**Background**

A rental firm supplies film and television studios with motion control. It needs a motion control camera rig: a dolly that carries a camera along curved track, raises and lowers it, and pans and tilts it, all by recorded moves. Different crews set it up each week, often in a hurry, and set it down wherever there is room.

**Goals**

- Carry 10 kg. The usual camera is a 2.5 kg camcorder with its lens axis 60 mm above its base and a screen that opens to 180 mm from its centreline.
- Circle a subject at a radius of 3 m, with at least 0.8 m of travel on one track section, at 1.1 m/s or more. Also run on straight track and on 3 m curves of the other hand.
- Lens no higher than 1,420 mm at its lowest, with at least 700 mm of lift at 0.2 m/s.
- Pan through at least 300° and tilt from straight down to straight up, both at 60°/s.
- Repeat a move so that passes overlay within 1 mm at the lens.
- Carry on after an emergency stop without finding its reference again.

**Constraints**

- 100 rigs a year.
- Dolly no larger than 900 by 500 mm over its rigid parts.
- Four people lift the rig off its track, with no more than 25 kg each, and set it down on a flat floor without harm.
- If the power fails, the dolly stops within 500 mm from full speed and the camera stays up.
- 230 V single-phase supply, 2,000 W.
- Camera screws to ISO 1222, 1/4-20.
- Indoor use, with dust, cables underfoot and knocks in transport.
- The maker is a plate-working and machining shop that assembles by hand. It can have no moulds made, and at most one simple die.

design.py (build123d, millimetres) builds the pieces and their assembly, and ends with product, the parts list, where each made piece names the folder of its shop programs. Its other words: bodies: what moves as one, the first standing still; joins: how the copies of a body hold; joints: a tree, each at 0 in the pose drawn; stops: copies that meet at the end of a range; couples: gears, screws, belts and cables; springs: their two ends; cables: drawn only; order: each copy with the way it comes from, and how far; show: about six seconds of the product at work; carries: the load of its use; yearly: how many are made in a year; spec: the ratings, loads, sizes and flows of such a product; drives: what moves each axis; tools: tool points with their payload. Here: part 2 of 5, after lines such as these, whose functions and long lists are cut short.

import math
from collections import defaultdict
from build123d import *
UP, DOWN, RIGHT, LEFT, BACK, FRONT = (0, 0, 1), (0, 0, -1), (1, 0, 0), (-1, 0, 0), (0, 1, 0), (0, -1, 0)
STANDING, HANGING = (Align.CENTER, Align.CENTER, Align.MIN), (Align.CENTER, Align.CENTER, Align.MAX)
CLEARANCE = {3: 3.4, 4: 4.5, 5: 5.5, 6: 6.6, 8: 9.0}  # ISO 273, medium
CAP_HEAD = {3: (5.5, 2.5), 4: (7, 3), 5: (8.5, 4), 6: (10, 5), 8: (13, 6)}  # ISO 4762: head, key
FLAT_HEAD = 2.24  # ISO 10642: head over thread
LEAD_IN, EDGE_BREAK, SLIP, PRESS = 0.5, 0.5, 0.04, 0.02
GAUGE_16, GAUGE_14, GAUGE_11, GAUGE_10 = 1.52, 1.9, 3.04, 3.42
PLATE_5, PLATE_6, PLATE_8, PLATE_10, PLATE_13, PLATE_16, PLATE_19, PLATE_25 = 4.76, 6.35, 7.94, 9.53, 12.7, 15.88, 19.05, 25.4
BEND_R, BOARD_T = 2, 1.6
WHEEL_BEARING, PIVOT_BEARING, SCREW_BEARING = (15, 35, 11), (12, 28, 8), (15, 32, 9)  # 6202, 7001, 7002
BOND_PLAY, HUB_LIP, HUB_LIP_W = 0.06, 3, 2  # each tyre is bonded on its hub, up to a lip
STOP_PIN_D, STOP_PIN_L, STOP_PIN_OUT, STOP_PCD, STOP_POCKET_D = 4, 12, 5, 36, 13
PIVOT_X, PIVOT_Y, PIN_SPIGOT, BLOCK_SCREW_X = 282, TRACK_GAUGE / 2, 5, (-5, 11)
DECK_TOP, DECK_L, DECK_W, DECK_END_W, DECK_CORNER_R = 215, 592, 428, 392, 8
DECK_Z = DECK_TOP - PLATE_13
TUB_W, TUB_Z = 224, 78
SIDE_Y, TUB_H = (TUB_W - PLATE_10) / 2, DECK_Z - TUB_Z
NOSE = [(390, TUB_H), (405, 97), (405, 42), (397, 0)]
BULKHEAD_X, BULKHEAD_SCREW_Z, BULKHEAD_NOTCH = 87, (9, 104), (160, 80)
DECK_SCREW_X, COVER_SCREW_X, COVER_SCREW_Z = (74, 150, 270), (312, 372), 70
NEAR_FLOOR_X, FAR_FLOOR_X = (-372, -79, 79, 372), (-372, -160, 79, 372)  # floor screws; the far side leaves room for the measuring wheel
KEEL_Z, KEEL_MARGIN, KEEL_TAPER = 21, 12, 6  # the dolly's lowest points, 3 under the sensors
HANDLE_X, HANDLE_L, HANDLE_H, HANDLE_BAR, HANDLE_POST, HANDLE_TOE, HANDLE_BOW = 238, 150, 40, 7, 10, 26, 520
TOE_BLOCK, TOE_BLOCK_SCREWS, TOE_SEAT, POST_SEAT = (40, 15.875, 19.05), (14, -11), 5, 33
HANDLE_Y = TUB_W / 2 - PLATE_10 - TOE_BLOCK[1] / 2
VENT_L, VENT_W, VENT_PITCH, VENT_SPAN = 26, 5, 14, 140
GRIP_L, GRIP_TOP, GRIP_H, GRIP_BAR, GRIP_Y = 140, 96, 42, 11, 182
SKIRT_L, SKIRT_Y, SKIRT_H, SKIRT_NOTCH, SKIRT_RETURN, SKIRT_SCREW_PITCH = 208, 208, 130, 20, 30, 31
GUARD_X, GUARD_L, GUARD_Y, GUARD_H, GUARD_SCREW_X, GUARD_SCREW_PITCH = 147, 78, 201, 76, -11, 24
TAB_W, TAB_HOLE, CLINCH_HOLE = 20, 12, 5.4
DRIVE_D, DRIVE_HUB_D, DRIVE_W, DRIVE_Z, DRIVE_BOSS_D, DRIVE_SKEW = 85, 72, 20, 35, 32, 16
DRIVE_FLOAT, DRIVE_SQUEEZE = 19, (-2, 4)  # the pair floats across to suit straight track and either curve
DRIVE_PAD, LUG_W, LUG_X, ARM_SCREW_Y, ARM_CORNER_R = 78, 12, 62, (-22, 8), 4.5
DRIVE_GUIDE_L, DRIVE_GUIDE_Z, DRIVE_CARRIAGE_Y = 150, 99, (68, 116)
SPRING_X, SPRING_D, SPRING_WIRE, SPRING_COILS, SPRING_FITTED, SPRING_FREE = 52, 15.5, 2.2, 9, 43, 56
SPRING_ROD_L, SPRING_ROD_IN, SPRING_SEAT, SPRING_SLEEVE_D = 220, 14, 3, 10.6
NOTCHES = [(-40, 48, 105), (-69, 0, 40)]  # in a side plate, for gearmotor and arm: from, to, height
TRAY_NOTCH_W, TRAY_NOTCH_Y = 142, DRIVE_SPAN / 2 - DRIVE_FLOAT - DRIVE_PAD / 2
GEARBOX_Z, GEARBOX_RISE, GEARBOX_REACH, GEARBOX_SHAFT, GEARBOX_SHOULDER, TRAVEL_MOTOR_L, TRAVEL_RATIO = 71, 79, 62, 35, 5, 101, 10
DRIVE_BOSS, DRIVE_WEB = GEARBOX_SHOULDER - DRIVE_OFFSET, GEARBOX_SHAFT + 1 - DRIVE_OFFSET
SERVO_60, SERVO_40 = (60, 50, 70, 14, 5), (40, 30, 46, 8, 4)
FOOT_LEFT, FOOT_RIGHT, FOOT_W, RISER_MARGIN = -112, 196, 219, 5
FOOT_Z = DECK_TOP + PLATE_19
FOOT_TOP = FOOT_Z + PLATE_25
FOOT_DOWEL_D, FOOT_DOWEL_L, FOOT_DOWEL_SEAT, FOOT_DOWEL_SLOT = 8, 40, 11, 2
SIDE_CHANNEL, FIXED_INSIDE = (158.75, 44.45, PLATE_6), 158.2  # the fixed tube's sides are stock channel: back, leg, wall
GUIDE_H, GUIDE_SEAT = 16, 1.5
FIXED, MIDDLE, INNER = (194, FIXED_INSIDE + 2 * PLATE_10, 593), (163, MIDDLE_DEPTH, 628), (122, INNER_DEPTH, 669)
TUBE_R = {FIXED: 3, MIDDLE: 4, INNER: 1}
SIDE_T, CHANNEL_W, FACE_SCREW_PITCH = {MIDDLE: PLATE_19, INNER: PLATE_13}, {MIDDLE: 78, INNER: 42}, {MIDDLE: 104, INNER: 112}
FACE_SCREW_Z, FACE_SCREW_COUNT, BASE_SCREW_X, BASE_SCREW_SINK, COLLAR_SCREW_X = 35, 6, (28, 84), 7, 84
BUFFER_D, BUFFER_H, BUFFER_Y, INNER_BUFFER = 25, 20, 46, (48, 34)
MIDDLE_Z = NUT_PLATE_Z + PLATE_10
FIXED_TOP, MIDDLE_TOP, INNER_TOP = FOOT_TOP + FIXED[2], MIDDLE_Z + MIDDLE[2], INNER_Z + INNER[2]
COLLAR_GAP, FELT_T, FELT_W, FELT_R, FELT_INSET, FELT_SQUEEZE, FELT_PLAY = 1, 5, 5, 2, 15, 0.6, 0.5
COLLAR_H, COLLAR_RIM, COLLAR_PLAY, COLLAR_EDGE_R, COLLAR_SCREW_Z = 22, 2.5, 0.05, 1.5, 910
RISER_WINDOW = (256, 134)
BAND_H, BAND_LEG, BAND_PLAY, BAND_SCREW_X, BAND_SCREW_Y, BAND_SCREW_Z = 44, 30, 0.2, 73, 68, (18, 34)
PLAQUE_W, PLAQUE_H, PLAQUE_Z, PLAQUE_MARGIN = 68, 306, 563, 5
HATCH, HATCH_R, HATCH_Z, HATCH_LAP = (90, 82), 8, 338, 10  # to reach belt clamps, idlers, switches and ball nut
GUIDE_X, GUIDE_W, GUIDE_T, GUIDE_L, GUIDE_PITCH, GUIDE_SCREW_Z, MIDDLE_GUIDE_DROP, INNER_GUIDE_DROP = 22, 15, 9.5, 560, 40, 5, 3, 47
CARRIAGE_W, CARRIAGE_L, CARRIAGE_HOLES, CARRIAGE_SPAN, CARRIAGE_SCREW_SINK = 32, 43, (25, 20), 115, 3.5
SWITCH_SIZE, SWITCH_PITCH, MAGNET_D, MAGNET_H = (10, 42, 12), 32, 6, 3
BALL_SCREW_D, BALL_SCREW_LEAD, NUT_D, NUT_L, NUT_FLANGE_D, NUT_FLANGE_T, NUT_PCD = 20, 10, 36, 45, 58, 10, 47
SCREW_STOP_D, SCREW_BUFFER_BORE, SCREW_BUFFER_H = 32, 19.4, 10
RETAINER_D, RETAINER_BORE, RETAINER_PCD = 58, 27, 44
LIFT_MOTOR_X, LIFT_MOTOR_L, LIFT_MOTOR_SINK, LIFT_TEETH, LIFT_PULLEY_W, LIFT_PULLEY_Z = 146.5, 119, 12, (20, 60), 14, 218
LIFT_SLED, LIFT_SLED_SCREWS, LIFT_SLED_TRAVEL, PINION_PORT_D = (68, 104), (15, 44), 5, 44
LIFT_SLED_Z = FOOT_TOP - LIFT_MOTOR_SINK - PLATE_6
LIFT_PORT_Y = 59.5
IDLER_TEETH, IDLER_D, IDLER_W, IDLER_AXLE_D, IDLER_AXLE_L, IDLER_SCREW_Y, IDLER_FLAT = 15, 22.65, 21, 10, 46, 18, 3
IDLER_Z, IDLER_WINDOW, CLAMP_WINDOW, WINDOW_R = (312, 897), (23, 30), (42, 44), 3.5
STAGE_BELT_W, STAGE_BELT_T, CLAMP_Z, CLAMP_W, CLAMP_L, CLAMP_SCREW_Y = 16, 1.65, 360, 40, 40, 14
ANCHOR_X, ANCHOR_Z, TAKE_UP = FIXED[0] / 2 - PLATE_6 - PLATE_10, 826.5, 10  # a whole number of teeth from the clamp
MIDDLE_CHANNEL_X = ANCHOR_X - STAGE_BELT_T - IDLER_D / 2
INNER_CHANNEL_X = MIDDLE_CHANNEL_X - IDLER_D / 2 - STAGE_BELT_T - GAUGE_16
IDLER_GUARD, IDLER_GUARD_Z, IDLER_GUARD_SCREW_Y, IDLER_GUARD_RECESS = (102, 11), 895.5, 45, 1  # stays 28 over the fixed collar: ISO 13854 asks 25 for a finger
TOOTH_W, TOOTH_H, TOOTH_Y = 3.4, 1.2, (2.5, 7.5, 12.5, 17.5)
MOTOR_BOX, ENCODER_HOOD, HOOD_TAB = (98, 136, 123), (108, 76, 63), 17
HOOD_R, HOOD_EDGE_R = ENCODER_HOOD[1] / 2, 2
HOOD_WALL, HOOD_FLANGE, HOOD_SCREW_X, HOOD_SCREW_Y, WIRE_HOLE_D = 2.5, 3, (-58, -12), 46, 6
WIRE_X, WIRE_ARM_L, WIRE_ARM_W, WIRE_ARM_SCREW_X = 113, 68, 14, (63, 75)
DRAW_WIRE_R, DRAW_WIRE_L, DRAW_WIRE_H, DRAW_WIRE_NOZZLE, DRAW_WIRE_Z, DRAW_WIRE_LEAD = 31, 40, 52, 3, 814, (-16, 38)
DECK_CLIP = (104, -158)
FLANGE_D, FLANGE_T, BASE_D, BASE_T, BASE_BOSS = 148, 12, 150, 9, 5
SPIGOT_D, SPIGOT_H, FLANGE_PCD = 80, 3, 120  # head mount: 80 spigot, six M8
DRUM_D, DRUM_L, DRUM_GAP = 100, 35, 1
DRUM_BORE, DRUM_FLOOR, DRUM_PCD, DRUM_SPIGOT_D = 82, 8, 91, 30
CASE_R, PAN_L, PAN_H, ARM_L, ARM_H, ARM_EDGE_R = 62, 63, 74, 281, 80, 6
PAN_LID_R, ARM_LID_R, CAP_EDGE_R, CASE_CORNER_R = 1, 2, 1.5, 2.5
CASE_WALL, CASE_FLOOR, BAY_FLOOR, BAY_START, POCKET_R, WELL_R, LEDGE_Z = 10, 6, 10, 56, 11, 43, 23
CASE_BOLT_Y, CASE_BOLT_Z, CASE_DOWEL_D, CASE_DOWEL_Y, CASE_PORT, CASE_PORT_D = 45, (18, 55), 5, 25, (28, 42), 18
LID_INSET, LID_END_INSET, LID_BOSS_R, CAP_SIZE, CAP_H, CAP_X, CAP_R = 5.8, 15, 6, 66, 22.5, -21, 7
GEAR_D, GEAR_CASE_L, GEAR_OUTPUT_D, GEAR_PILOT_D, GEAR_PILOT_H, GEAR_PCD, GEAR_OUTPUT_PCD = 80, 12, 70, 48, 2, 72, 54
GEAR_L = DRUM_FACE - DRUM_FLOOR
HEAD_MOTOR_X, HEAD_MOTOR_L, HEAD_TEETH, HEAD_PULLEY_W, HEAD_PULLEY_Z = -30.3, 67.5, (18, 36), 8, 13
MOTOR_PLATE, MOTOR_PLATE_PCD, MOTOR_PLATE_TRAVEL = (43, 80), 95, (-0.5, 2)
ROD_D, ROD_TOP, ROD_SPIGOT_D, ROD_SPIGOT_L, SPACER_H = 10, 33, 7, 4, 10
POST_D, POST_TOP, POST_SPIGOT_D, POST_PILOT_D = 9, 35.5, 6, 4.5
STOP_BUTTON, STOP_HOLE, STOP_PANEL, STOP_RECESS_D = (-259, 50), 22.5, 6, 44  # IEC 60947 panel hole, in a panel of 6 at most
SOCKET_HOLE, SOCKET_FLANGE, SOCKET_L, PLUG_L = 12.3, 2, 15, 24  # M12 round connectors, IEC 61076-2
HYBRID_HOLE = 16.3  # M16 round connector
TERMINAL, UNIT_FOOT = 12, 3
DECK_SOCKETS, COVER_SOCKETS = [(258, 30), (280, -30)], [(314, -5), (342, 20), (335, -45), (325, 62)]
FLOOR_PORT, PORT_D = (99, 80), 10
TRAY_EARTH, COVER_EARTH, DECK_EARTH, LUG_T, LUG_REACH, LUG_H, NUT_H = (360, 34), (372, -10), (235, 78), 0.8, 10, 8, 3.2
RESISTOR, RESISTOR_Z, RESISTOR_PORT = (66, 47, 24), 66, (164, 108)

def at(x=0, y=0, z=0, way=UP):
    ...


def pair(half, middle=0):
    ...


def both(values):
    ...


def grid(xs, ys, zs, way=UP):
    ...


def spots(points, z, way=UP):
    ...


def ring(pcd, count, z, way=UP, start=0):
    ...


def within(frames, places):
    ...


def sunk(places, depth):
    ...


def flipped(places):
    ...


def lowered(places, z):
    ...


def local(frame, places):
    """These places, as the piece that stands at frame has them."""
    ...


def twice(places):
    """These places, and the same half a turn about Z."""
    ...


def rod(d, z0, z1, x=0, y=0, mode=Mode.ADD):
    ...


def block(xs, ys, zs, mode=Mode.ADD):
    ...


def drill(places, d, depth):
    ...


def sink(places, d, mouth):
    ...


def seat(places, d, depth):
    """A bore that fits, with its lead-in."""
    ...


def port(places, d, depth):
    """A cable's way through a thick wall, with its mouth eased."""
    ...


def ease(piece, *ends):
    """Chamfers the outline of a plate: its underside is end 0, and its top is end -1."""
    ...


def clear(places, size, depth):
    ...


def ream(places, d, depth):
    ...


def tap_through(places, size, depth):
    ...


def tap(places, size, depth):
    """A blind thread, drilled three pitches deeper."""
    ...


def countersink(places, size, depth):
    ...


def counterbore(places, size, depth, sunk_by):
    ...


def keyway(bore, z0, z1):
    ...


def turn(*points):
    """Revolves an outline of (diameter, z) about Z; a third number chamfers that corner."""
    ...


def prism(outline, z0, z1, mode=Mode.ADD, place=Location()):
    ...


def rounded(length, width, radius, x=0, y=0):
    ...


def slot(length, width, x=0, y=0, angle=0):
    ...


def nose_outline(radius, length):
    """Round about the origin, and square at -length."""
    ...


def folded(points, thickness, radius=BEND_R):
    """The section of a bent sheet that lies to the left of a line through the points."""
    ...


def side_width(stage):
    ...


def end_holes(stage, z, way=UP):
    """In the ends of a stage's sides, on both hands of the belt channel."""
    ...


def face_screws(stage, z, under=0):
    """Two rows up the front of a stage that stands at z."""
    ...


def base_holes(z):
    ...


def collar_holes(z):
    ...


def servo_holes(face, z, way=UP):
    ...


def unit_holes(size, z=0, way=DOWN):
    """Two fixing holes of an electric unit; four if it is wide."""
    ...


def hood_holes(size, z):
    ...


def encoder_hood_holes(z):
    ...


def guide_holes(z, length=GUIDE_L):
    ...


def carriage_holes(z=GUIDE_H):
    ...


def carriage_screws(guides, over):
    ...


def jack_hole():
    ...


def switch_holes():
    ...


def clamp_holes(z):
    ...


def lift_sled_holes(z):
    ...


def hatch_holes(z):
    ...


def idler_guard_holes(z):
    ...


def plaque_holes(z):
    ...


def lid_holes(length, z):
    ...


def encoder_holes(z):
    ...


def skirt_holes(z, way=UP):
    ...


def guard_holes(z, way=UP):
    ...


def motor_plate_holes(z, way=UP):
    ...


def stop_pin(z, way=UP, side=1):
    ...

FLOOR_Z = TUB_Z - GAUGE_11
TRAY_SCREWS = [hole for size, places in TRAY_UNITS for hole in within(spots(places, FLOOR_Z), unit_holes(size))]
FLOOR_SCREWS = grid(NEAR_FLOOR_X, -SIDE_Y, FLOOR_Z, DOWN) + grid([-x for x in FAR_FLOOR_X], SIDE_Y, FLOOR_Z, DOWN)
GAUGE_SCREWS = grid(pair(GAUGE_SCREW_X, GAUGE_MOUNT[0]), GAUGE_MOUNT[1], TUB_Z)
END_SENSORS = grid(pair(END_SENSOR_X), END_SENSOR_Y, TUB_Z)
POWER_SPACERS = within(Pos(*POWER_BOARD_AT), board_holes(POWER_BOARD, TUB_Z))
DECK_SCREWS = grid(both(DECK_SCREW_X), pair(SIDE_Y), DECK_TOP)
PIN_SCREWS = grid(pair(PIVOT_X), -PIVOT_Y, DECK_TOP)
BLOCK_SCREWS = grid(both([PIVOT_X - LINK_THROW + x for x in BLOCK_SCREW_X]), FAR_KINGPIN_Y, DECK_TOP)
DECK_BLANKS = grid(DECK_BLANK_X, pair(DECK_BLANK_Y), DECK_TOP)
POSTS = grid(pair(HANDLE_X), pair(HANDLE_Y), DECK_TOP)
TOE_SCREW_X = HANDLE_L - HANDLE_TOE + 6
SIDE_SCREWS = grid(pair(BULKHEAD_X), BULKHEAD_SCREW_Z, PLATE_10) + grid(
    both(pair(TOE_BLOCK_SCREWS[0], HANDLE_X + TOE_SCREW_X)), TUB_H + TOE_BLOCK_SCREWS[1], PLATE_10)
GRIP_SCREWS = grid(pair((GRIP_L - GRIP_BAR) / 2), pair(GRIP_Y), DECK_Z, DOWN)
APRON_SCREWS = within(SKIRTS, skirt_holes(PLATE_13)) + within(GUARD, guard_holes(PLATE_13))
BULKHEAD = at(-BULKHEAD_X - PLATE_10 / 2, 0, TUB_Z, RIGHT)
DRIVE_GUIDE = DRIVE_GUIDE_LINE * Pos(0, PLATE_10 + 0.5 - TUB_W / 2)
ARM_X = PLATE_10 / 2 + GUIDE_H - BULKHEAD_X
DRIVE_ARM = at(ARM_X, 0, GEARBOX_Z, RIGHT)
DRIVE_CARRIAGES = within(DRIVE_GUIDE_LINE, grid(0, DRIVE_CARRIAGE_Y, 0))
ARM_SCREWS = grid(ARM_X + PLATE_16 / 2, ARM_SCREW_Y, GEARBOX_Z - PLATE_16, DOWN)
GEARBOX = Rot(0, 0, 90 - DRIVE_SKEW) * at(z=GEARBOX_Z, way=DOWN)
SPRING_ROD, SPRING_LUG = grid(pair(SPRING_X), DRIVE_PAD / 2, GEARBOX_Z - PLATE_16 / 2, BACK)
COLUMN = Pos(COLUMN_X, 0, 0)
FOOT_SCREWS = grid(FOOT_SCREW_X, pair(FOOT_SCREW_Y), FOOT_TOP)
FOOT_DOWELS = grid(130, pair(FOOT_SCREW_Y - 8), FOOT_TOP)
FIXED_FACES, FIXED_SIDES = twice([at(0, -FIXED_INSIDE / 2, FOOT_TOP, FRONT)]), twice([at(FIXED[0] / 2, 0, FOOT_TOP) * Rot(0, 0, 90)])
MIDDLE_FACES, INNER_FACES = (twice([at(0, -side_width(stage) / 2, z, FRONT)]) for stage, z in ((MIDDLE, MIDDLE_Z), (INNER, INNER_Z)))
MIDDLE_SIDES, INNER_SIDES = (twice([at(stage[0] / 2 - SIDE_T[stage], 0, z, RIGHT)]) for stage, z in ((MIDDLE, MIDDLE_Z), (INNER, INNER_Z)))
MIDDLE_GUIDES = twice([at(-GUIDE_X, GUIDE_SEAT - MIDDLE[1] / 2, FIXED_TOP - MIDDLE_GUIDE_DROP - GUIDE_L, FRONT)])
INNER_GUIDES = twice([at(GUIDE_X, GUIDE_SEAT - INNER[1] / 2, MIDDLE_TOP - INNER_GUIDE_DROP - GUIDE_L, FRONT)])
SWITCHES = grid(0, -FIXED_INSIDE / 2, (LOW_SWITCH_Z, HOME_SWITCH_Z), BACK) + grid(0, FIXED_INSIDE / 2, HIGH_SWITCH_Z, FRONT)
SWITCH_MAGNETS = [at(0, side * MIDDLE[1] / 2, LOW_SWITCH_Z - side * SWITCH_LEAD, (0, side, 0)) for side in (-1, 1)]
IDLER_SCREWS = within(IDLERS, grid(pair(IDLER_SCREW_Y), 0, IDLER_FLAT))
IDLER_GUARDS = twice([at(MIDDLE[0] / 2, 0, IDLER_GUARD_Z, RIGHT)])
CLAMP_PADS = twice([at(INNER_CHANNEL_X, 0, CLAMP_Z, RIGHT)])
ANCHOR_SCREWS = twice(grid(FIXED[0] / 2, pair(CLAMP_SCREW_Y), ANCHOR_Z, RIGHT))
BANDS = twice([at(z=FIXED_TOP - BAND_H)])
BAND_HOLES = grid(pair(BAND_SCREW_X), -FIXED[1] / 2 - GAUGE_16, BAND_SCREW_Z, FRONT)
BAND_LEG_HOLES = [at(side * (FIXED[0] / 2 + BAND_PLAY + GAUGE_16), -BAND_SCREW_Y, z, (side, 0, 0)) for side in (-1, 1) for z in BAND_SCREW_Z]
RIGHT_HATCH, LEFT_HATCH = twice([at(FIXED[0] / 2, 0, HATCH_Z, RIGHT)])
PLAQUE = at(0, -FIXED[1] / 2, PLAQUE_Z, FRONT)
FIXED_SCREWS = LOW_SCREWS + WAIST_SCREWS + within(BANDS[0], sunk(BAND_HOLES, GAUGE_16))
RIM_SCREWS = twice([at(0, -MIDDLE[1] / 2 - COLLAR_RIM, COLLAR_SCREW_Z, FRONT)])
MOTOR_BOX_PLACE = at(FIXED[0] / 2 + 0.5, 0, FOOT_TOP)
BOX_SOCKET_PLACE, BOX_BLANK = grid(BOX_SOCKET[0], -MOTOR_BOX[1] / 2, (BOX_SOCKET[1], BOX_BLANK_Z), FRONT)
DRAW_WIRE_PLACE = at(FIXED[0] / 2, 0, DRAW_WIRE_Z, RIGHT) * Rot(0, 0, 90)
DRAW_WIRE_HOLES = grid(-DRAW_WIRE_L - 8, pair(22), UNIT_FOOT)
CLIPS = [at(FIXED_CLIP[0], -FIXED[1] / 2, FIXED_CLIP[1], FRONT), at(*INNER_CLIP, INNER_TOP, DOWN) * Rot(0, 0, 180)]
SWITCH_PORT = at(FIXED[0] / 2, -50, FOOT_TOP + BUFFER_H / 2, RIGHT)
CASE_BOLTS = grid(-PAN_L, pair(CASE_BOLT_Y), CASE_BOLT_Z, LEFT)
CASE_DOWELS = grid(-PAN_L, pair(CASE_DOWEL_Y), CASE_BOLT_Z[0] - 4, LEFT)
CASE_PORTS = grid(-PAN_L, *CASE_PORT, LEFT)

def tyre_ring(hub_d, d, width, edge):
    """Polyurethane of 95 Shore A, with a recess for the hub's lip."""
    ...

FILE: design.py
# Travel drives
def make_drive_arm():
    """Stands on the gearbox plate and reaches over the floor tray to two carriages; its foot meets the tray at the end of the float."""
    half, end = DRIVE_PAD / 2, DRIVE_CARRIAGE_Y[1] + CARRIAGE_W / 2
    low, high = pair(CARRIAGE_W / 2, DRIVE_GUIDE_Z - GEARBOX_Z)
    with BuildPart() as piece:
        with BuildSketch() as outline:
            Polygon((-half, 0), (half, 0), (half, low), (end, low), (end, high), (0, high), (-half, high / 2), align=None)
            fillet(outline.vertices().filter_by_position(Axis.Y, low, high), ARM_CORNER_R)
        extrude(amount=PLATE_16)
        clear(within(DRIVE_ARM.inverse(), within(DRIVE_CARRIAGES, carriage_holes(GUIDE_H + PLATE_16))), 3, PLATE_16)
        tap(within(DRIVE_ARM.inverse(), sunk(ARM_SCREWS, PLATE_16)), 6, 13)
    return piece.part


def make_gearbox_plate():
    """One spring rod is screwed into its edge; the other drive's rod passes through its lug."""
    half, under = DRIVE_PAD / 2, GEARBOX_Z - PLATE_16
    with BuildPart() as piece:
        with BuildSketch() as outline:
            Polygon((ARM_X, -half), (half, -half), (half, half - LUG_W), (LUG_X, half - LUG_W), (LUG_X, half), (ARM_X, half), align=None)
            fillet(outline.vertices().filter_by_position(Axis.X, 0, half), ARM_CORNER_R)
        extrude(amount=PLATE_16)
        seat([at(z=PLATE_16)], SERVO_60[1], PLATE_16)
        counterbore(lowered(within(GEARBOX, servo_holes(SERVO_60, PLATE_16)), under), 5, PLATE_16, 6)
        counterbore(lowered(ARM_SCREWS, under), 6, PLATE_16, 7)
        tap(lowered([SPRING_ROD], under), 8, SPRING_ROD_IN + 2)
        clear(lowered([SPRING_LUG], under), 8, LUG_W)
    return piece.part


def make_spring_seat():
    """Its sleeve guides the spring, and meets the lug before the coils close."""
    bore, length = 8.2, SPRING_FITTED - DRIVE_SQUEEZE[1]
    with BuildPart() as piece:
        turn((bore, -SPRING_SEAT), (SPRING_D + 1, -SPRING_SEAT), (SPRING_D + 1, 0, 0.3), (SPRING_SLEEVE_D, 0), (SPRING_SLEEVE_D, length, 0.2), (bore, length))
    return piece.part


def make_drive_hub():
    bore, half, lip = SERVO_60[3], DRIVE_W / 2, DRIVE_HUB_D + HUB_LIP
    with BuildPart() as piece:
        turn((bore, DRIVE_BOSS, LEAD_IN), (DRIVE_BOSS_D, DRIVE_BOSS, LEAD_IN), (DRIVE_BOSS_D, -half), (DRIVE_HUB_D, -half, LEAD_IN), (DRIVE_HUB_D, half - HUB_LIP_W),
             (lip, half - HUB_LIP_W), (lip, half), (DRIVE_HUB_D - 16, half, 1), (DRIVE_HUB_D - 16, DRIVE_WEB), (bore, DRIVE_WEB))
        keyway(bore, DRIVE_BOSS, half)
    return piece.part


def make_drive_tyre():
    with BuildPart() as piece:
        tyre_ring(DRIVE_HUB_D, DRIVE_D, DRIVE_W, 1)
    return piece.part


def make_drive_spring():
    with BuildPart() as piece:
        rod(SPRING_D, 0, SPRING_FITTED)
        rod(SPRING_D - 2 * SPRING_WIRE, 0, SPRING_FITTED, mode=Mode.SUBTRACT)
    return piece.part


# Chassis
def belt_window():
    return rounded(*RISER_WINDOW, 25, 45)


def make_deck():
    x, y = DECK_L / 2, DECK_END_W / 2
    with BuildPart() as piece:
        with BuildSketch() as outline:
            with BuildLine():
                for side in (-1, 1):
                    ThreePointArc((-x, side * y), (0, side * DECK_W / 2), (x, side * y))
                    Line((side * x, -y), (side * x, y))
            make_face()
            fillet(outline.vertices(), DECK_CORNER_R)
        extrude(amount=PLATE_13, dir=UP)
        ease(piece, 0, -1)
        prism(belt_window(), 0, PLATE_13, Mode.SUBTRACT, COLUMN)  # for the lift's pulleys and its motor's lead
        drill(spots([STOP_BUTTON], PLATE_13), STOP_HOLE, PLATE_13)
        drill(spots([STOP_BUTTON], 0, DOWN), STOP_RECESS_D, PLATE_13 - STOP_PANEL)
        tap(spots([DECK_EARTH], 0, DOWN), 4, 7)
        countersink(lowered(DECK_SCREWS, DECK_Z), 5, PLATE_13)
        countersink(lowered(PIN_SCREWS + BLOCK_SCREWS, DECK_Z), 6, PLATE_13)
        clear(lowered(APRON_SCREWS, DECK_Z), 4, PLATE_13)
        tap_through(lowered(DECK_BLANKS, DECK_Z), 5, PLATE_13)  # for accessories, closed by flush screws
        sink(lowered(DECK_BLANKS, DECK_Z), 5, FLAT_HEAD * 5)
        clear(lowered(GRIP_SCREWS, DECK_Z), 5, PLATE_13)
        tap_through(lowered(POSTS, DECK_Z), 4, PLATE_13)
        seat(grid(pair(PIVOT_X), -PIVOT_Y, 0, DOWN), PIVOT_BEARING[0] + 0.03, PIN_SPIGOT)
        drill([Pos(side * PIVOT_X, -PIVOT_Y) * stop_pin(0, DOWN, -side) for side in (-1, 1)], STOP_POCKET_D, STOP_PIN_OUT - 1)
        tap_through(within(COLUMN, lowered(FOOT_SCREWS, FOOT_TOP - PLATE_13)), 8, PLATE_13)
        seat(within(COLUMN, lowered(FOOT_DOWELS, FOOT_TOP - PLATE_13)), FOOT_DOWEL_D - PRESS, PLATE_13)
        tap_through(spots(DECK_SOCKETS[:1], PLATE_13), 16, PLATE_13)
        tap_through(spots(DECK_SOCKETS[1:], PLATE_13), 12, PLATE_13)
        tap_through(spots([DECK_CLIP], PLATE_13), 4, PLATE_13)
    return piece.part


def keels(floor_x):
    return [(left + KEEL_MARGIN, right - KEEL_MARGIN) for left, right in (floor_x[:2], floor_x[2:])]


def side_plate(floor_x, resistor=False):
    """Its outer face is on top. Off the track, the dolly stands on its keels."""
    edge = PLATE_10 / 2
    with BuildPart() as piece:
        with BuildSketch() as outline:
            Polygon(*NOSE[::-1], *[(-x, y) for x, y in NOSE], align=None)
            fillet(outline.vertices(), BEND_R + 1)
            for left, right in keels(floor_x):
                Polygon((left, 0), (left + KEEL_TAPER, KEEL_Z - TUB_Z), (right - KEEL_TAPER, KEEL_Z - TUB_Z), (right, 0), align=None)
            fillet(outline.vertices().group_by(Axis.Y)[0], 10)
            for left, right, height in NOTCHES:
                add(rounded(right - left, 2 * height, 5, (left + right) / 2), mode=Mode.SUBTRACT)
        extrude(amount=PLATE_10)
        ease(piece, 0, -1)
        tap(grid(both(DECK_SCREW_X), TUB_H, edge, BACK), 5, 14)
        tap(grid(both(COVER_SCREW_X), TUB_H, edge, BACK) + grid(floor_x, 0, edge, FRONT), 4, 10)
        tap([at(side * NOSE[1][0], COVER_SCREW_Z, edge, (side, 0, 0)) for side in (-1, 1)], 4, 10)
        countersink(SIDE_SCREWS, 5, PLATE_10)
        if resistor:
            tap_through(within(Pos(GUARD_X, RESISTOR_Z), unit_holes(RESISTOR, PLATE_10, UP)), 3, PLATE_10)
            port([at(*RESISTOR_PORT, PLATE_10)], PORT_D, PLATE_10)
    return piece.part


def make_side_plate():
    return side_plate(NEAR_FLOOR_X, resistor=True)


def make_far_side_plate():
    return side_plate(FAR_FLOOR_X)


def make_bulkhead():
    half = TUB_W / 2 - PLATE_10
    with BuildPart() as piece:
        prism(rounded(2 * half, TUB_H, 2, y=TUB_H / 2), 0, PLATE_10)
        prism(rounded(BULKHEAD_NOTCH[0], 2 * BULKHEAD_NOTCH[1], 12, y=TUB_H), 0, PLATE_10, Mode.SUBTRACT)
        tap_through(within(BULKHEAD.inverse() * DRIVE_GUIDE, guide_holes(0, DRIVE_GUIDE_L)), 3, PLATE_10)
        for side in (-1, 1):
            tap(grid(side * half, BULKHEAD_SCREW_Z, PLATE_10 / 2, (side, 0, 0)), 5, 13)
    return piece.part


def make_floor_tray():
    with BuildPart() as piece:
        prism(rounded(2 * NOSE[-1][0] - 4, TUB_W, 3), 0, GAUGE_11)
        for edge, floor_x in zip(twice([at(y=-TUB_W / 2)]), (NEAR_FLOOR_X, FAR_FLOOR_X)):
            prism(rounded(TRAY_NOTCH_W, TUB_W - 2 * TRAY_NOTCH_Y, 3), 0, GAUGE_11, Mode.SUBTRACT, edge)
            for left, right in keels(floor_x):
                prism(rounded(right - left + 2, 2 * PLATE_10 + 1, 1.5, (left + right) / 2), 0, GAUGE_11, Mode.SUBTRACT, edge)
        ease(piece, 0, -1)
        clear(lowered(FLOOR_SCREWS + TRAY_SCREWS, FLOOR_Z), 4, GAUGE_11)
        countersink(lowered(GAUGE_SCREWS, FLOOR_Z), 4, GAUGE_11)
        tap_through(lowered(POWER_SPACERS, FLOOR_Z), 3, GAUGE_11)
        clear(spots([TRAY_EARTH], GAUGE_11), 4, GAUGE_11)
        drill(lowered(END_SENSORS, FLOOR_Z), SOCKET_HOLE, GAUGE_11)
        drill(spots([FLOOR_PORT], GAUGE_11), PORT_D, GAUGE_11)
    return piece.part


def nose_cover():
    """Wraps the side plates' ends, with vents halfway up its face."""
    prism(folded([(DECK_L / 2 + 0.5, TUB_H), *NOSE], GAUGE_14), *pair(TUB_W / 2), place=at(way=FRONT))
    top = TUB_H + GAUGE_14
    clear(grid(COVER_SCREW_X, pair(SIDE_Y), top) + grid(HANDLE_X + TOE_SCREW_X, pair(HANDLE_Y), top), 4, GAUGE_14)
    clear(grid(NOSE[1][0] + GAUGE_14, pair(SIDE_Y), COVER_SCREW_Z, RIGHT), 4, GAUGE_14)
    for y in range(-VENT_SPAN // 2, VENT_SPAN // 2 + 1, VENT_PITCH):
        prism(slot(VENT_L, VENT_W, angle=90), 0, GAUGE_14, Mode.SUBTRACT, at(NOSE[1][0], y, COVER_SCREW_Z, RIGHT))


def make_end_cover():
    with BuildPart() as piece:
        nose_cover()
    return piece.part


def make_connector_cover():
    with BuildPart() as piece:
        nose_cover()
        drill(spots(COVER_SOCKETS, TUB_H + GAUGE_14), SOCKET_HOLE, GAUGE_14)
        clear(spots([COVER_EARTH], TUB_H + GAUGE_14), 4, GAUGE_14)
    return piece.part


def make_skirt():
    """The origin is at the middle of its upper outside edge."""
    corner = BEND_R + GAUGE_14
    half = SKIRT_L / 2
    with BuildPart() as piece:
        prism(folded([(-half, SKIRT_RETURN), (-half, 0), (half, 0), (half, SKIRT_RETURN)], GAUGE_14), -SKIRT_H, -corner - 2)
        prism(folded([(TAB_W, 0), (0, 0), (0, -TAB_W)], GAUGE_14), *pair(half - corner - 2), place=at(way=RIGHT))
        drill([at(0, 0, -SKIRT_H, FRONT)], 2 * SKIRT_NOTCH, GAUGE_14)
        drill(skirt_holes(0), CLINCH_HOLE, GAUGE_14)
    return piece.part


def make_resistor_guard():
    with BuildPart() as piece:
        prism(folded([(TAB_W + GUARD_SCREW_PITCH, 0), (0, 0), (0, -GUARD_H), (SKIRT_RETURN, -GUARD_H)], GAUGE_14), *pair(GUARD_L / 2), place=at(way=RIGHT))
        drill(guard_holes(0), CLINCH_HOLE, GAUGE_14)
    return piece.part


def make_end_handle():
    """A bowed bar from a post on the deck down to a toe on the end cover; the origin is under the post."""
    half, toe = HANDLE_POST / 2, GAUGE_14 - PLATE_13
    heel = HANDLE_L - HANDLE_TOE
    with BuildPart() as piece:
        with BuildSketch() as outline:
            with BuildLine():
                post = Polyline((half, HANDLE_H - HANDLE_BAR - 1), (half, 0), (-half, 0), (-half, HANDLE_H))
                foot = Polyline((HANDLE_L, toe + 4), (HANDLE_L, toe), (heel, toe), (heel, toe + 9))
                RadiusArc(post @ 1, foot @ 0, HANDLE_BOW)
                RadiusArc(post @ 0, foot @ 1, HANDLE_BOW - HANDLE_BAR)
            make_face()
            fillet([outline.vertices().sort_by_distance(p)[0] for p in (post @ 0, post @ 1, foot @ 1)], 4.5)
        extrude(amount=PLATE_16, dir=UP)
        clear([at(0, 0, PLATE_16 / 2, FRONT)], 4, POST_SEAT + 1)
        drill([at(0, HANDLE_H, PLATE_16 / 2, BACK)], CAP_HEAD[4][0] + 0.5, HANDLE_H - POST_SEAT)
        clear([at(TOE_SCREW_X, toe, PLATE_16 / 2, FRONT)], 4, TOE_SEAT + 12)
        drill([at(TOE_SCREW_X, toe + TOE_SEAT + 12, PLATE_16 / 2, BACK)], CAP_HEAD[4][0] + 1, 12)
    return piece.part


def make_toe_block():
    """Takes a handle's pull past the cover into the side plate; the origin is in the middle of its top."""
    x, z = TOE_BLOCK_SCREWS
    with BuildPart() as piece:
        Box(*TOE_BLOCK, align=HANGING)
        tap([at()], 4, 10)
        tap_through(grid(pair(x), -TOE_BLOCK[1] / 2, z, FRONT), 5, TOE_BLOCK[1])
    return piece.part


def make_side_handle():
    half, top = GRIP_L / 2, GRIP_TOP / 2
    line = [(half, 0), (half, GRIP_H + top - half), (top, GRIP_H)]
    with BuildPart() as piece:
        prism(folded(line + [(-x, y) for x, y in line[::-1]], GRIP_BAR, 8), 0, PLATE_16)
        tap(grid(pair(half - GRIP_BAR / 2), 0, PLATE_16 / 2, FRONT), 5, 9)
    return piece.part


# Column
def foot_outline(margin):
    return rounded(FOOT_RIGHT - FOOT_LEFT + margin, FOOT_W + 2 * margin, 6, (FOOT_RIGHT + FOOT_LEFT - margin) / 2)


def make_riser():
    with BuildPart() as piece:
        prism(foot_outline(RISER_MARGIN), 0, PLATE_19)
        ease(piece, -1)
        prism(belt_window(), 0, PLATE_19, Mode.SUBTRACT)
        clear(lowered(FOOT_SCREWS + FOOT_DOWELS, FOOT_TOP - PLATE_19), 8, PLATE_19)
    return piece.part


def dowel_slot():
    """One dowel places the column; the other, in this slot, only clocks it."""
    x, y, _ = FOOT_DOWELS[1].position
    return slot(FOOT_DOWEL_SLOT, FOOT_DOWEL_D + 0.1, x, y, 90)


def sled_pocket():
    return rounded(LIFT_SLED[0] + LIFT_SLED_TRAVEL + 1, LIFT_SLED[1] + 1, 7, LIFT_MOTOR_X)


def make_foot_plate():
    floor = LIFT_SLED_Z - FOOT_Z
    with BuildPart() as piece:
        prism(foot_outline(0), 0, PLATE_25)
        ease(piece, 0, -1)
        prism(sled_pocket(), floor, PLATE_25, Mode.SUBTRACT)
        drill([at(LIFT_MOTOR_X, 0, floor)], PINION_PORT_D, floor)
        tap_through(within(Pos(LIFT_MOTOR_X, 0), lift_sled_holes(floor)), 5, floor)
        drill([at(z=PLATE_25)], RETAINER_BORE, PLATE_25)
        seat([at(z=PLATE_25)], SCREW_BEARING[1] - PRESS, 2 * SCREW_BEARING[2])
        tap(ring(RETAINER_PCD, 4, PLATE_25, start=45), 4, 9)
        tap(grid(0, pair(BUFFER_Y), PLATE_25), 6, 11)
        tap(lowered(within(MOTOR_BOX_PLACE, hood_holes(MOTOR_BOX, 0)), FOOT_Z), 4, 10)
        clear(lowered(FOOT_SCREWS, FOOT_Z), 8, PLATE_25)
        seat(flipped(lowered(FOOT_DOWELS[:1], FOOT_TOP)), FOOT_DOWEL_D + 0.03, FOOT_DOWEL_SEAT)
        prism(dowel_slot(), 0, FOOT_DOWEL_SEAT, Mode.SUBTRACT)
        port([at(LIFT_MOTOR_X, LIFT_PORT_Y, PLATE_25)], PORT_D, PLATE_25)
        counterbore(twice(base_holes(0)), 6, PLATE_25, BASE_SCREW_SINK)
    return piece.part


def make_motor_sled():
    """Carries the lift motor, and slides in the foot plate to tension the belt."""
    with BuildPart() as piece:
        prism(rounded(*LIFT_SLED, 7), 0, PLATE_6)
        for place in lift_sled_holes(0):
            prism(slot(LIFT_SLED_TRAVEL, CLEARANCE[5]), 0, PLATE_6, Mode.SUBTRACT, place)
        drill([at(z=PLATE_6)], SERVO_60[1] + 0.4, PLATE_6)
        tap_through(servo_holes(SERVO_60, PLATE_6), 5, PLATE_6)
    return piece.part


def make_screw_stop():
    with BuildPart() as piece:
        rod(SCREW_STOP_D, 0, PLATE_6)
        clear([at(z=PLATE_6)], 6, PLATE_6)
    return piece.part


def make_bearing_retainer():
    with BuildPart() as piece:
        rod(RETAINER_D, 0, PLATE_5)
        drill([at(z=PLATE_5)], RETAINER_BORE, PLATE_5)
        countersink(ring(RETAINER_PCD, 4, PLATE_5, start=45), 4, PLATE_5)
    return piece.part


def face_plate(piece, tube, thickness):
    """A tube's front or back. It lies along Y with its outer face on top, and that face's long edges are rounded."""
    block(pair(tube[0] / 2), (0, tube[2]), (0, thickness))
    fillet(piece.edges().filter_by(Axis.Y).group_by(Axis.Z)[-1], TUBE_R[tube])


def fixed_face(frame, switches, plaque=()):
    front = FIXED_FACES[0]
    with BuildPart() as piece:
        face_plate(piece, FIXED, PLATE_10)
        tap(local(front, base_holes(FOOT_TOP)), 6, 14)
        tap(local(front, collar_holes(FIXED_TOP)), 4, 9)
        clear(local(front, FIXED_SCREWS), 4, PLATE_10)
        counterbore(local(front, carriage_screws(MIDDLE_GUIDES[0], PLATE_10)), 3, PLATE_10, CARRIAGE_SCREW_SINK)
        clear(local(frame, sunk(within(switches, switch_holes()), -PLATE_10)), 4, PLATE_10)
        if plaque:
            tap_through(local(front, plaque), 3, PLATE_10)
            clear(local(front, CLIPS[:1]), 4, PLATE_10)
    return piece.part


def make_fixed_front():
    return fixed_face(FIXED_FACES[0], SWITCHES[:2], within(PLAQUE, plaque_holes(0)))


def make_fixed_back():
    return fixed_face(FIXED_FACES[1], SWITCHES[2:])


def on_the_right(places):
    """Of these holes in the front and their twins in the back, those that go into the right side."""
    return [place for place in twice(places) if place.position.X > 0]


def fixed_side():
    """A length of channel along Z, with its back on the origin and its legs toward +Y."""
    back, leg, wall = SIDE_CHANNEL
    right = FIXED_SIDES[0]
    block(pair(FIXED_INSIDE / 2), (0, leg), (0, FIXED[2]))
    block(pair(back / 2 - wall), (wall, leg), (0, FIXED[2]), Mode.SUBTRACT)
    prism(rounded(*HATCH, HATCH_R), -wall, 0, Mode.SUBTRACT, right.inverse() * RIGHT_HATCH)
    tap_through(local(right, on_the_right(sunk(FIXED_SCREWS, PLATE_10))), 4, wall)
    tap_through(local(right, on_the_right(within(BANDS[0], sunk(BAND_LEG_HOLES, GAUGE_16 + BAND_PLAY)))), 4, wall)
    countersink(local(right, ANCHOR_SCREWS[:2]), 5, wall)


def make_fixed_left_side():
    with BuildPart() as piece:
        fixed_side()
        tap_through(local(FIXED_SIDES[1], within(LEFT_HATCH, hatch_holes(0))), 3, PLATE_6)
    return piece.part

def make_fixed_right_side():
    encoder = within(DRAW_WIRE_PLACE, encoder_hood_holes(0) + sunk(DRAW_WIRE_HOLES, UNIT_FOOT))
    with BuildPart() as piece:
        fixed_side()
        tap_through(local(FIXED_SIDES[0], encoder + sunk(CLIPS[:1], PLATE_10)), 4, PLATE_6)
        drill(local(FIXED_SIDES[0], [SWITCH_PORT]), PORT_D, PLATE_6)
    return piece.part


def guide_seat():
    """Its side toward -X is the rail's reference edge."""
    return slot(GUIDE_L, GUIDE_W + 1, 0.5, GUIDE_L / 2, 90)


def stage_face(piece, stage, frame, guide):
    """Faced to thickness together with its rail seat: the guides' gauge and the collar's fit leave no room for the scatter of rolled plate."""
    face_plate(piece, stage, PLATE_8)
    prism(guide_seat(), 0, GUIDE_SEAT, Mode.SUBTRACT, frame.inverse() * guide)
    tap_through(local(frame, within(guide, guide_holes(0))), 3, PLATE_8 - GUIDE_SEAT)
    countersink(local(frame, face_screws(stage, frame.position.Z)), 4, PLATE_8)


def make_middle_face():
    """Front and back are alike; each has a magnet in one of its two pockets."""
    frame = MIDDLE_FACES[0]
    with BuildPart() as piece:
        stage_face(piece, MIDDLE, frame, MIDDLE_GUIDES[0])
        counterbore(local(frame, carriage_screws(INNER_GUIDES[0], PLATE_8)), 3, PLATE_8, CARRIAGE_SCREW_SINK)
        tap_through(local(frame, sunk(RIM_SCREWS[:1], COLLAR_RIM)), 4, PLATE_8)
        drill([face.inverse() * magnet for face, magnet in zip(MIDDLE_FACES, SWITCH_MAGNETS)], MAGNET_D + 0.1, MAGNET_H)
    return piece.part


def make_inner_face():
    with BuildPart() as piece:
        stage_face(piece, INNER, INNER_FACES[0], INNER_GUIDES[0])
    return piece.part


def stage_side(stage, frame, channel_x):
    """A flat bar along Y, with the belt's channel in its outer face, which is on top."""
    thickness, length = SIDE_T[stage], stage[2]
    half, channel, floor = side_width(stage) / 2, CHANNEL_W[stage] / 2, channel_x - frame.position.X
    with BuildSketch() as section:
        side = [(half, 0), (half, thickness), (channel, thickness), (channel, floor)]
        Polygon(*side, *[(-x, z) for x, z in side[::-1]], align=None)
        chamfer(section.vertices().group_by(Axis.Y)[-1].sort_by(Axis.X)[1:3], EDGE_BREAK)
    prism(section.sketch, -length, 0, place=at(way=FRONT))
    tap(local(frame, on_the_right(face_screws(stage, frame.position.Z, PLATE_8))), 4, 8)


def make_middle_side():
    frame = MIDDLE_SIDES[0]
    floor = MIDDLE_CHANNEL_X - frame.position.X
    with BuildPart() as piece:
        stage_side(MIDDLE, frame, MIDDLE_CHANNEL_X)
        for window, z in ((IDLER_WINDOW, IDLER_Z[0]), (CLAMP_WINDOW, CLAMP_Z), (IDLER_WINDOW, IDLER_Z[1])):
            prism(rounded(*window, WINDOW_R, y=z - MIDDLE_Z), 0, floor, Mode.SUBTRACT)
        tap(local(frame, end_holes(MIDDLE, MIDDLE_Z, DOWN)[2:] + end_holes(MIDDLE, MIDDLE_TOP)[2:]), 6, 12)
        tap_through(local(frame, sunk(IDLER_SCREWS[:4], IDLER_FLAT)), 4, floor)
        tap(local(frame, within(IDLER_GUARDS[0], idler_guard_holes(0))), 3, 7)
    return piece.part


def make_inner_side():
    frame = INNER_SIDES[0]
    with BuildPart() as piece:
        stage_side(INNER, frame, INNER_CHANNEL_X)
        tap(local(frame, end_holes(INNER, INNER_TOP)[2:]), 6, 18)
        tap_through(local(frame, within(CLAMP_PADS[0], clamp_holes(0))), 4, INNER_CHANNEL_X - frame.position.X)
    return piece.part


def make_nut_plate():
    with BuildPart() as piece:
        prism(rounded(*MIDDLE[:2], TUBE_R[MIDDLE]), 0, PLATE_10)
        drill([at(z=PLATE_10)], NUT_D + 0.6, PLATE_10)
        clear(ring(NUT_PCD, 4, PLATE_10, start=45), 5, PLATE_10)
        countersink(end_holes(MIDDLE, 0, DOWN), 6, PLATE_10)
        tap_through(twice([at(*INNER_BUFFER, PLATE_10)]), 6, PLATE_10)
    return piece.part


def felt_room(stage, guide_x):
    """For a wiper: a strip along the stage's back, with a jog round the guide rail."""
    face, margin = stage[1] / 2 - FELT_SQUEEZE, FELT_PLAY + FELT_W
    with BuildSketch() as room:
        add(rounded(stage[0] - 2 * FELT_INSET, 2 * FELT_W, FELT_R, 0, face))
        add(rounded(GUIDE_W + 2 * margin, 2 * (FELT_SQUEEZE + GUIDE_T - GUIDE_SEAT + margin), FELT_R, guide_x, face))
    return room.sketch


def collar_window(stage, guide_x, channel_x, belt_way=0):
    """Round a stage and its two wipers. Tongues close the stage's channels, but for the belt's way."""
    width, span = stage[0] + 2 * COLLAR_GAP, CHANNEL_W[stage] - 2 * COLLAR_GAP
    with BuildSketch() as window:
        Rectangle(width, stage[1] + 2 * COLLAR_GAP)
        with GridLocations(width, 0, 2, 1):
            Rectangle(stage[0] - 2 * channel_x, span, mode=Mode.SUBTRACT)
        if belt_way:
            Rectangle(width, belt_way)
        fillet(window.vertices(), FELT_R)
        with PolarLocations(0, 2):
            add(felt_room(stage, guide_x))
    return window.sketch


def make_fixed_collar():
    """It covers the band's upper edge."""
    with BuildPart() as piece:
        prism(rounded(FIXED[0] + 2 * (BAND_PLAY + GAUGE_16), FIXED[1] + 2 * GAUGE_16, BEND_R + GAUGE_16), 0, PLATE_10)
        prism(collar_window(MIDDLE, GUIDE_X, MIDDLE_CHANNEL_X, IDLER_AXLE_L + 2 * COLLAR_GAP), 0, PLATE_10, Mode.SUBTRACT)
        countersink(twice(collar_holes(PLATE_10)), 4, PLATE_10)
        clear(grid(pair(ANCHOR_X + PLATE_10 / 2), 0, PLATE_10), 4, PLATE_10)  # for the key that tensions the belts
    return piece.part


def make_middle_collar():
    """A cap whose rim goes down round the middle tube and holds its four plates together."""
    under = PLATE_6 - COLLAR_H
    outside, inside = (rounded(MIDDLE[0] + 2 * by, MIDDLE[1] + 2 * by, TUBE_R[MIDDLE] + by) for by in (COLLAR_RIM, COLLAR_PLAY))
    with BuildPart() as piece:
        prism(outside, under, PLATE_6)
        fillet(piece.edges().group_by(Axis.Z)[-1], COLLAR_EDGE_R)
        prism(inside, under, 0, Mode.SUBTRACT)
        chamfer(piece.edges().group_by(Axis.Z)[0], EDGE_BREAK)
        prism(collar_window(INNER, -GUIDE_X, INNER_CHANNEL_X), 0, PLATE_6, Mode.SUBTRACT)
        clear(end_holes(MIDDLE, PLATE_6), 6, PLATE_6)
        clear(lowered(RIM_SCREWS, MIDDLE_TOP), 4, COLLAR_RIM)
        tap_through(grid(WIRE_ARM_SCREW_X, 0, PLATE_6), 4, PLATE_6)
    return piece.part


def wiper(stage, guide_x):
    with BuildPart() as piece:
        prism(felt_room(stage, guide_x), 0, FELT_T)
        block(pair(stage[0] / 2), (0, stage[1] / 2 - FELT_SQUEEZE), (0, FELT_T), Mode.SUBTRACT)
        block(pair(GUIDE_W / 2 + FELT_PLAY, guide_x), (0, stage[1] / 2 + GUIDE_T - GUIDE_SEAT + FELT_PLAY), (0, FELT_T), Mode.SUBTRACT)
    return piece.part


def make_middle_wiper():
    return wiper(MIDDLE, GUIDE_X)


def make_inner_wiper():
    return wiper(INNER, -GUIDE_X)


def make_top_band():
    """Straps a face plate to the backs of both channels, where the upper carriages pry at it."""
    x, y = FIXED[0] / 2 + BAND_PLAY, FIXED[1] / 2
    with BuildPart() as piece:
        prism(folded([(x, BAND_LEG - y), (x, -y), (-x, -y), (-x, BAND_LEG - y)], GAUGE_16), 0, BAND_H)
        clear(BAND_HOLES + BAND_LEG_HOLES, 4, GAUGE_16)
    return piece.part


def make_front_plate():
    """The name plate."""
    with BuildPart() as piece:
        prism(rounded(PLAQUE_W, PLAQUE_H, 3), 0, GAUGE_16)
        ease(piece, -1)
        clear(plaque_holes(GAUGE_16), 3, GAUGE_16)
    return piece.part


def make_hatch_cover():
    """Closes the left hatch; the motor box closes the right one."""
    with BuildPart() as piece:
        prism(rounded(HATCH[0] + 2 * HATCH_LAP, HATCH[1] + 2 * HATCH_LAP, 5), 0, GAUGE_16)
        clear(hatch_holes(GAUGE_16), 3, GAUGE_16)
    return piece.part


def hood(size):
    """A hat section on two tabs, closed at +X."""
    length, width, height = size
    half, corner = width / 2 - GAUGE_16, BEND_R + GAUGE_16
    tab = width / 2 + HOOD_TAB
    hat = folded([(-tab, 0), (-half, 0), (-half, height - GAUGE_16), (half, height - GAUGE_16), (half, 0), (tab, 0)], GAUGE_16)
    prism(hat, 0, length - corner - 1, place=at(way=RIGHT))
    end = folded([(length - 20, height - GAUGE_16), (length - GAUGE_16, height - GAUGE_16), (length - GAUGE_16, 0.5)], GAUGE_16)
    prism(end, *pair(width / 2 - corner - 1), place=at(way=FRONT))
    for y in pair(half + GAUGE_16 / 2):
        block((0, length - GAUGE_16 - 0.4), pair(GAUGE_16 / 2, y), (corner + 1, height - corner - 1))
    block((length - GAUGE_16, length), pair(half), (0.5, height - corner - 1))
    clear(hood_holes(size, GAUGE_16), 4, GAUGE_16)


def make_motor_box():
    with BuildPart() as piece:
        hood(MOTOR_BOX)
        drill([BOX_SOCKET_PLACE], HYBRID_HOLE, GAUGE_16)
        drill([BOX_BLANK], SOCKET_HOLE, GAUGE_16)
    return piece.part


def make_encoder_hood():
    """Round on top, about the wire's drum, which is the origin; +X is up, and the open side lies on the column."""
    length, width, height = ENCODER_HOOD
    drop = length - HOOD_R
    with BuildPart() as piece:
        prism(nose_outline(HOOD_R, drop), 0, height)
        fillet(piece.edges().filter_by_position(Axis.Z, 1, height), HOOD_EDGE_R)
        prism(rounded(drop - 2 * HOOD_WALL, 2 * HOOD_SCREW_Y + 14, 5, -drop / 2), 0, HOOD_FLANGE)
        prism(nose_outline(HOOD_R - HOOD_WALL, drop - HOOD_WALL), 0, height - HOOD_WALL, Mode.SUBTRACT)
        clear(encoder_hood_holes(HOOD_FLANGE), 4, HOOD_FLANGE)
        ports = [at(HOOD_R, 0, WIRE_X - FIXED[0] / 2, RIGHT), at(DRAW_WIRE_LEAD[0], width / 2, DRAW_WIRE_LEAD[1], BACK)]
        drill(ports, WIRE_HOLE_D, HOOD_WALL + 1)
    return piece.part


def make_wire_arm():
    with BuildPart() as piece:
        prism(rounded(WIRE_ARM_L, WIRE_ARM_W, 3, WIRE_ARM_SCREW_X[0] - 6 + WIRE_ARM_L / 2), 0, GAUGE_14)
        clear(grid([*WIRE_ARM_SCREW_X, WIRE_X], 0, GAUGE_14), 4, GAUGE_14)
    return piece.part


def make_idler_axle():
    half, d = IDLER_AXLE_L / 2, IDLER_AXLE_D - SLIP
    with BuildPart() as piece:
        turn((0, -half), (d, -half, LEAD_IN), (d, half, LEAD_IN), (0, half))
        for ends in ((-half, -IDLER_W / 2 - 0.5), (IDLER_W / 2 + 0.5, half)):
            block(pair(d), (-d, 0), ends, Mode.SUBTRACT)
            block(pair(d), (IDLER_FLAT, d), ends, Mode.SUBTRACT)
        clear(grid(0, IDLER_FLAT, pair(IDLER_SCREW_Y), BACK), 4, IDLER_FLAT)
    return piece.part


def make_idler_guard():
    """Carries the collar's rim down past the upper idler, to keep fingers out of its nip; the recess clears the belt."""
    with BuildPart() as piece:
        prism(rounded(*IDLER_GUARD, 3), 0, COLLAR_RIM)
        block(pair(IDLER_W / 2 + 1), pair(IDLER_GUARD[1]), (0, IDLER_GUARD_RECESS), Mode.SUBTRACT)
        countersink(idler_guard_holes(COLLAR_RIM), 3, COLLAR_RIM)
    return piece.part


def belt_jaw(thickness):
    """A recess for an AT5 belt, with eight grooves for its teeth."""
    prism(rounded(CLAMP_W, CLAMP_L, 2), 0, thickness)
    block(pair(STAGE_BELT_W / 2 + 0.25), pair(CLAMP_L), (0, STAGE_BELT_T), Mode.SUBTRACT)
    for y in both(TOOTH_Y):
        prism(slot(STAGE_BELT_W, TOOTH_W, y=y), 0, STAGE_BELT_T + TOOTH_H, Mode.SUBTRACT)


def make_belt_clamp():
    """Runs 2.5 clear of the middle tube's wall."""
    with BuildPart() as piece:
        belt_jaw(PLATE_5)
        countersink(clamp_holes(PLATE_5), 4, PLATE_5)
    return piece.part


def make_anchor_jaw():
    """Each end of a belt has one."""
    with BuildPart() as piece:
        belt_jaw(PLATE_6)
        tap_through(clamp_holes(PLATE_6), 4, PLATE_6)
    return piece.part


def make_clamp_pad():
    with BuildPart() as piece:
        prism(rounded(CLAMP_W, CLAMP_L, 2), 0, GAUGE_16)
        clear(clamp_holes(GAUGE_16), 4, GAUGE_16)
    return piece.part


def belt_block():
    """Lies between the belt's back and the fixed tube's wall."""
    prism(rounded(CLAMP_W, CLAMP_L, 2), 0, PLATE_10)
    countersink(clamp_holes(PLATE_10), 4, PLATE_10)


def make_belt_anchor():
    """Holds the end that carries to the fixed tube."""
    with BuildPart() as piece:
        belt_block()
        tap_through(grid(pair(CLAMP_SCREW_Y), 0, PLATE_10), 5, PLATE_10)
        clear(jack_hole(), 4, CLAMP_L)
    return piece.part


def make_belt_tensioner():
    """Holds the return end; a jack screw draws it up to the anchor."""
    with BuildPart() as piece:
        belt_block()
        tap(jack_hole(), 4, 16)
    return piece.part


# Head
def make_head_flange():
    with BuildPart() as piece:
        turn((40, 0, LEAD_IN), (FLANGE_D, 0, 1), (FLANGE_D, FLANGE_T, LEAD_IN), (SPIGOT_D, FLANGE_T, LEAD_IN),
             (SPIGOT_D, FLANGE_T - SPIGOT_H - 1), (40, FLANGE_T - SPIGOT_H - 1))
        counterbore(end_holes(INNER, FLANGE_T), 6, FLANGE_T, 7)
        tap_through(ring(FLANGE_PCD, 6, FLANGE_T), 8, FLANGE_T)
        tap(lowered(CLIPS[1:], INNER_TOP), 4, 7)
    return piece.part


def make_head_base():
    top = BASE_T + BASE_BOSS
    with BuildPart() as piece:
        turn((DRUM_SPIGOT_D, -SPIGOT_H), (SPIGOT_D - SLIP, -SPIGOT_H, LEAD_IN), (SPIGOT_D - SLIP, 0), (BASE_D, 0, LEAD_IN), (BASE_D, BASE_T, 1),
             (DRUM_D, BASE_T), (DRUM_D, top), (DRUM_SPIGOT_D, top, LEAD_IN))
        countersink(ring(FLANGE_PCD, 6, BASE_T), 8, BASE_T)
        counterbore(ring(DRUM_PCD, 6, 0, DOWN, 30), 4, top, 6)
    return piece.part


def make_output_drum():
    pilot = DRUM_FLOOR + 3
    with BuildPart() as piece:
        turn((0, -SPIGOT_H), (DRUM_SPIGOT_D - SLIP, -SPIGOT_H, LEAD_IN), (DRUM_SPIGOT_D - SLIP, 0), (DRUM_D, 0, LEAD_IN), (DRUM_D, DRUM_L, LEAD_IN),
             (DRUM_BORE, DRUM_L, LEAD_IN), (DRUM_BORE, pilot), (GEAR_OUTPUT_D, pilot, LEAD_IN), (GEAR_OUTPUT_D, DRUM_FLOOR), (0, DRUM_FLOOR))
        seat([at(z=DRUM_FLOOR)], ROD_SPIGOT_D, ROD_SPIGOT_L + 0.5)
        countersink([at(z=-SPIGOT_H, way=DOWN)], 4, DRUM_FLOOR + SPIGOT_H)
        counterbore(ring(GEAR_OUTPUT_PCD, 6, 0, DOWN), 4, DRUM_FLOOR, 4.5)
        tap(ring(DRUM_PCD, 6, 0, DOWN, 30), 4, 10)
    return piece.part


def make_encoder_rod():
    """Its spigot centres it in the drum."""
    top, spigot = ROD_TOP + GEAR_L, ROD_SPIGOT_D - SLIP
    with BuildPart() as piece:
        turn((0, -ROD_SPIGOT_L), (spigot, -ROD_SPIGOT_L, 0.3), (spigot, 0), (ROD_D, 0), (ROD_D, top, 0.3), (0, top))
        tap([at(z=-ROD_SPIGOT_L, way=DOWN)], 4, 9)
        drill([at(z=top)], MAGNET_D + 0.1, MAGNET_H)
    return piece.part


def make_encoder_post():
    """Pressed into the floor that seats the gear; its pilot centres the encoder board, whatever the belt's setting."""
    top, pilot = POST_TOP + BOARD_T - 0.3, POST_PILOT_D - 0.1
    with BuildPart() as piece:
        turn((0, 0.5), (POST_SPIGOT_D, 0.5, LEAD_IN), (POST_SPIGOT_D, CASE_FLOOR), (POST_D, CASE_FLOOR), (POST_D, POST_TOP), (pilot, POST_TOP), (pilot, top, 0.2), (0, top))
        tap([at(z=top)], 3, 7)
    return piece.part


def motor_slot(width, x, y=0):
    return slot(MOTOR_PLATE_TRAVEL[1] - MOTOR_PLATE_TRAVEL[0], width, x + sum(MOTOR_PLATE_TRAVEL) / 2, y)


def shaft_relief():
    """For the end of the motor's shaft, from the gear's seat outward."""
    ends = (HEAD_MOTOR_X + MOTOR_PLATE_TRAVEL[0], -GEAR_PILOT_D / 2 + 2)
    return slot(ends[1] - ends[0], SERVO_40[3] + 2, sum(ends) / 2)


def case_outline(length):
    with BuildSketch() as outline:
        add(nose_outline(CASE_R, length))
        fillet(outline.vertices().group_by(Axis.X)[0], CASE_CORNER_R)
    return outline.sketch


def gear_case(length, height):
    """What the pan housing and the arm share: the gear's seat, a well for the belt and a ledge for the motor plate."""
    top = height - PLATE_5
    with BuildSketch() as room:
        add(nose_outline(CASE_R - CASE_WALL, length - CASE_WALL))
        fillet(room.vertices().group_by(Axis.X)[0], POCKET_R)
    prism(room.sketch, LEDGE_Z, top, Mode.SUBTRACT)
    drill([at(z=LEDGE_Z)], 2 * WELL_R, LEDGE_Z - CASE_FLOOR)
    seat([at(way=DOWN)], GEAR_PILOT_D, CASE_FLOOR)
    clear(ring(GEAR_PCD, 6, 0, DOWN, 30), 4, CASE_FLOOR)
    prism(shaft_relief(), 0, CASE_FLOOR, Mode.SUBTRACT)
    ream(flipped(encoder_holes(0)), POST_SPIGOT_D - PRESS, CASE_FLOOR)
    tap_through(motor_plate_holes(0, DOWN), 4, LEDGE_Z)
    clear(motor_plate_holes(0, DOWN), 4, LEDGE_Z - 10)
    tap(lid_holes(length, top), 3, 7)


def make_pan_housing():
    with BuildPart() as piece:
        prism(case_outline(PAN_L), 0, PAN_H - PLATE_5)
        ease(piece, 0, -1)
        gear_case(PAN_L, PAN_H)
        tap(CASE_BOLTS, 6, 12)
        seat(CASE_DOWELS, CASE_DOWEL_D - PRESS, 7)
        drill(CASE_PORTS, CASE_PORT_D, CASE_WALL)
    return piece.part


def lid_boss():
    """Stands out from the arm's end wall, for the lid's lowest screw."""
    wall, centre = CASE_WALL - ARM_L, Vector(LID_END_INSET - ARM_L, 0)
    half = math.sqrt((POCKET_R + LID_BOSS_R) ** 2 - (wall + POCKET_R - centre.X) ** 2)
    x, y, _ = centre + (Vector(wall + POCKET_R, half) - centre).normalized() * LID_BOSS_R
    with BuildSketch() as outline:
        with BuildLine():
            Polyline((wall, half), (wall - 1, half), (wall - 1, -half), (wall, -half))
            RadiusArc((wall, -half), (x, -y), POCKET_R)
            ThreePointArc((x, -y), (centre.X + LID_BOSS_R, 0), (x, y))
            RadiusArc((x, y), (wall, half), POCKET_R)
        make_face()
    return outline.sketch
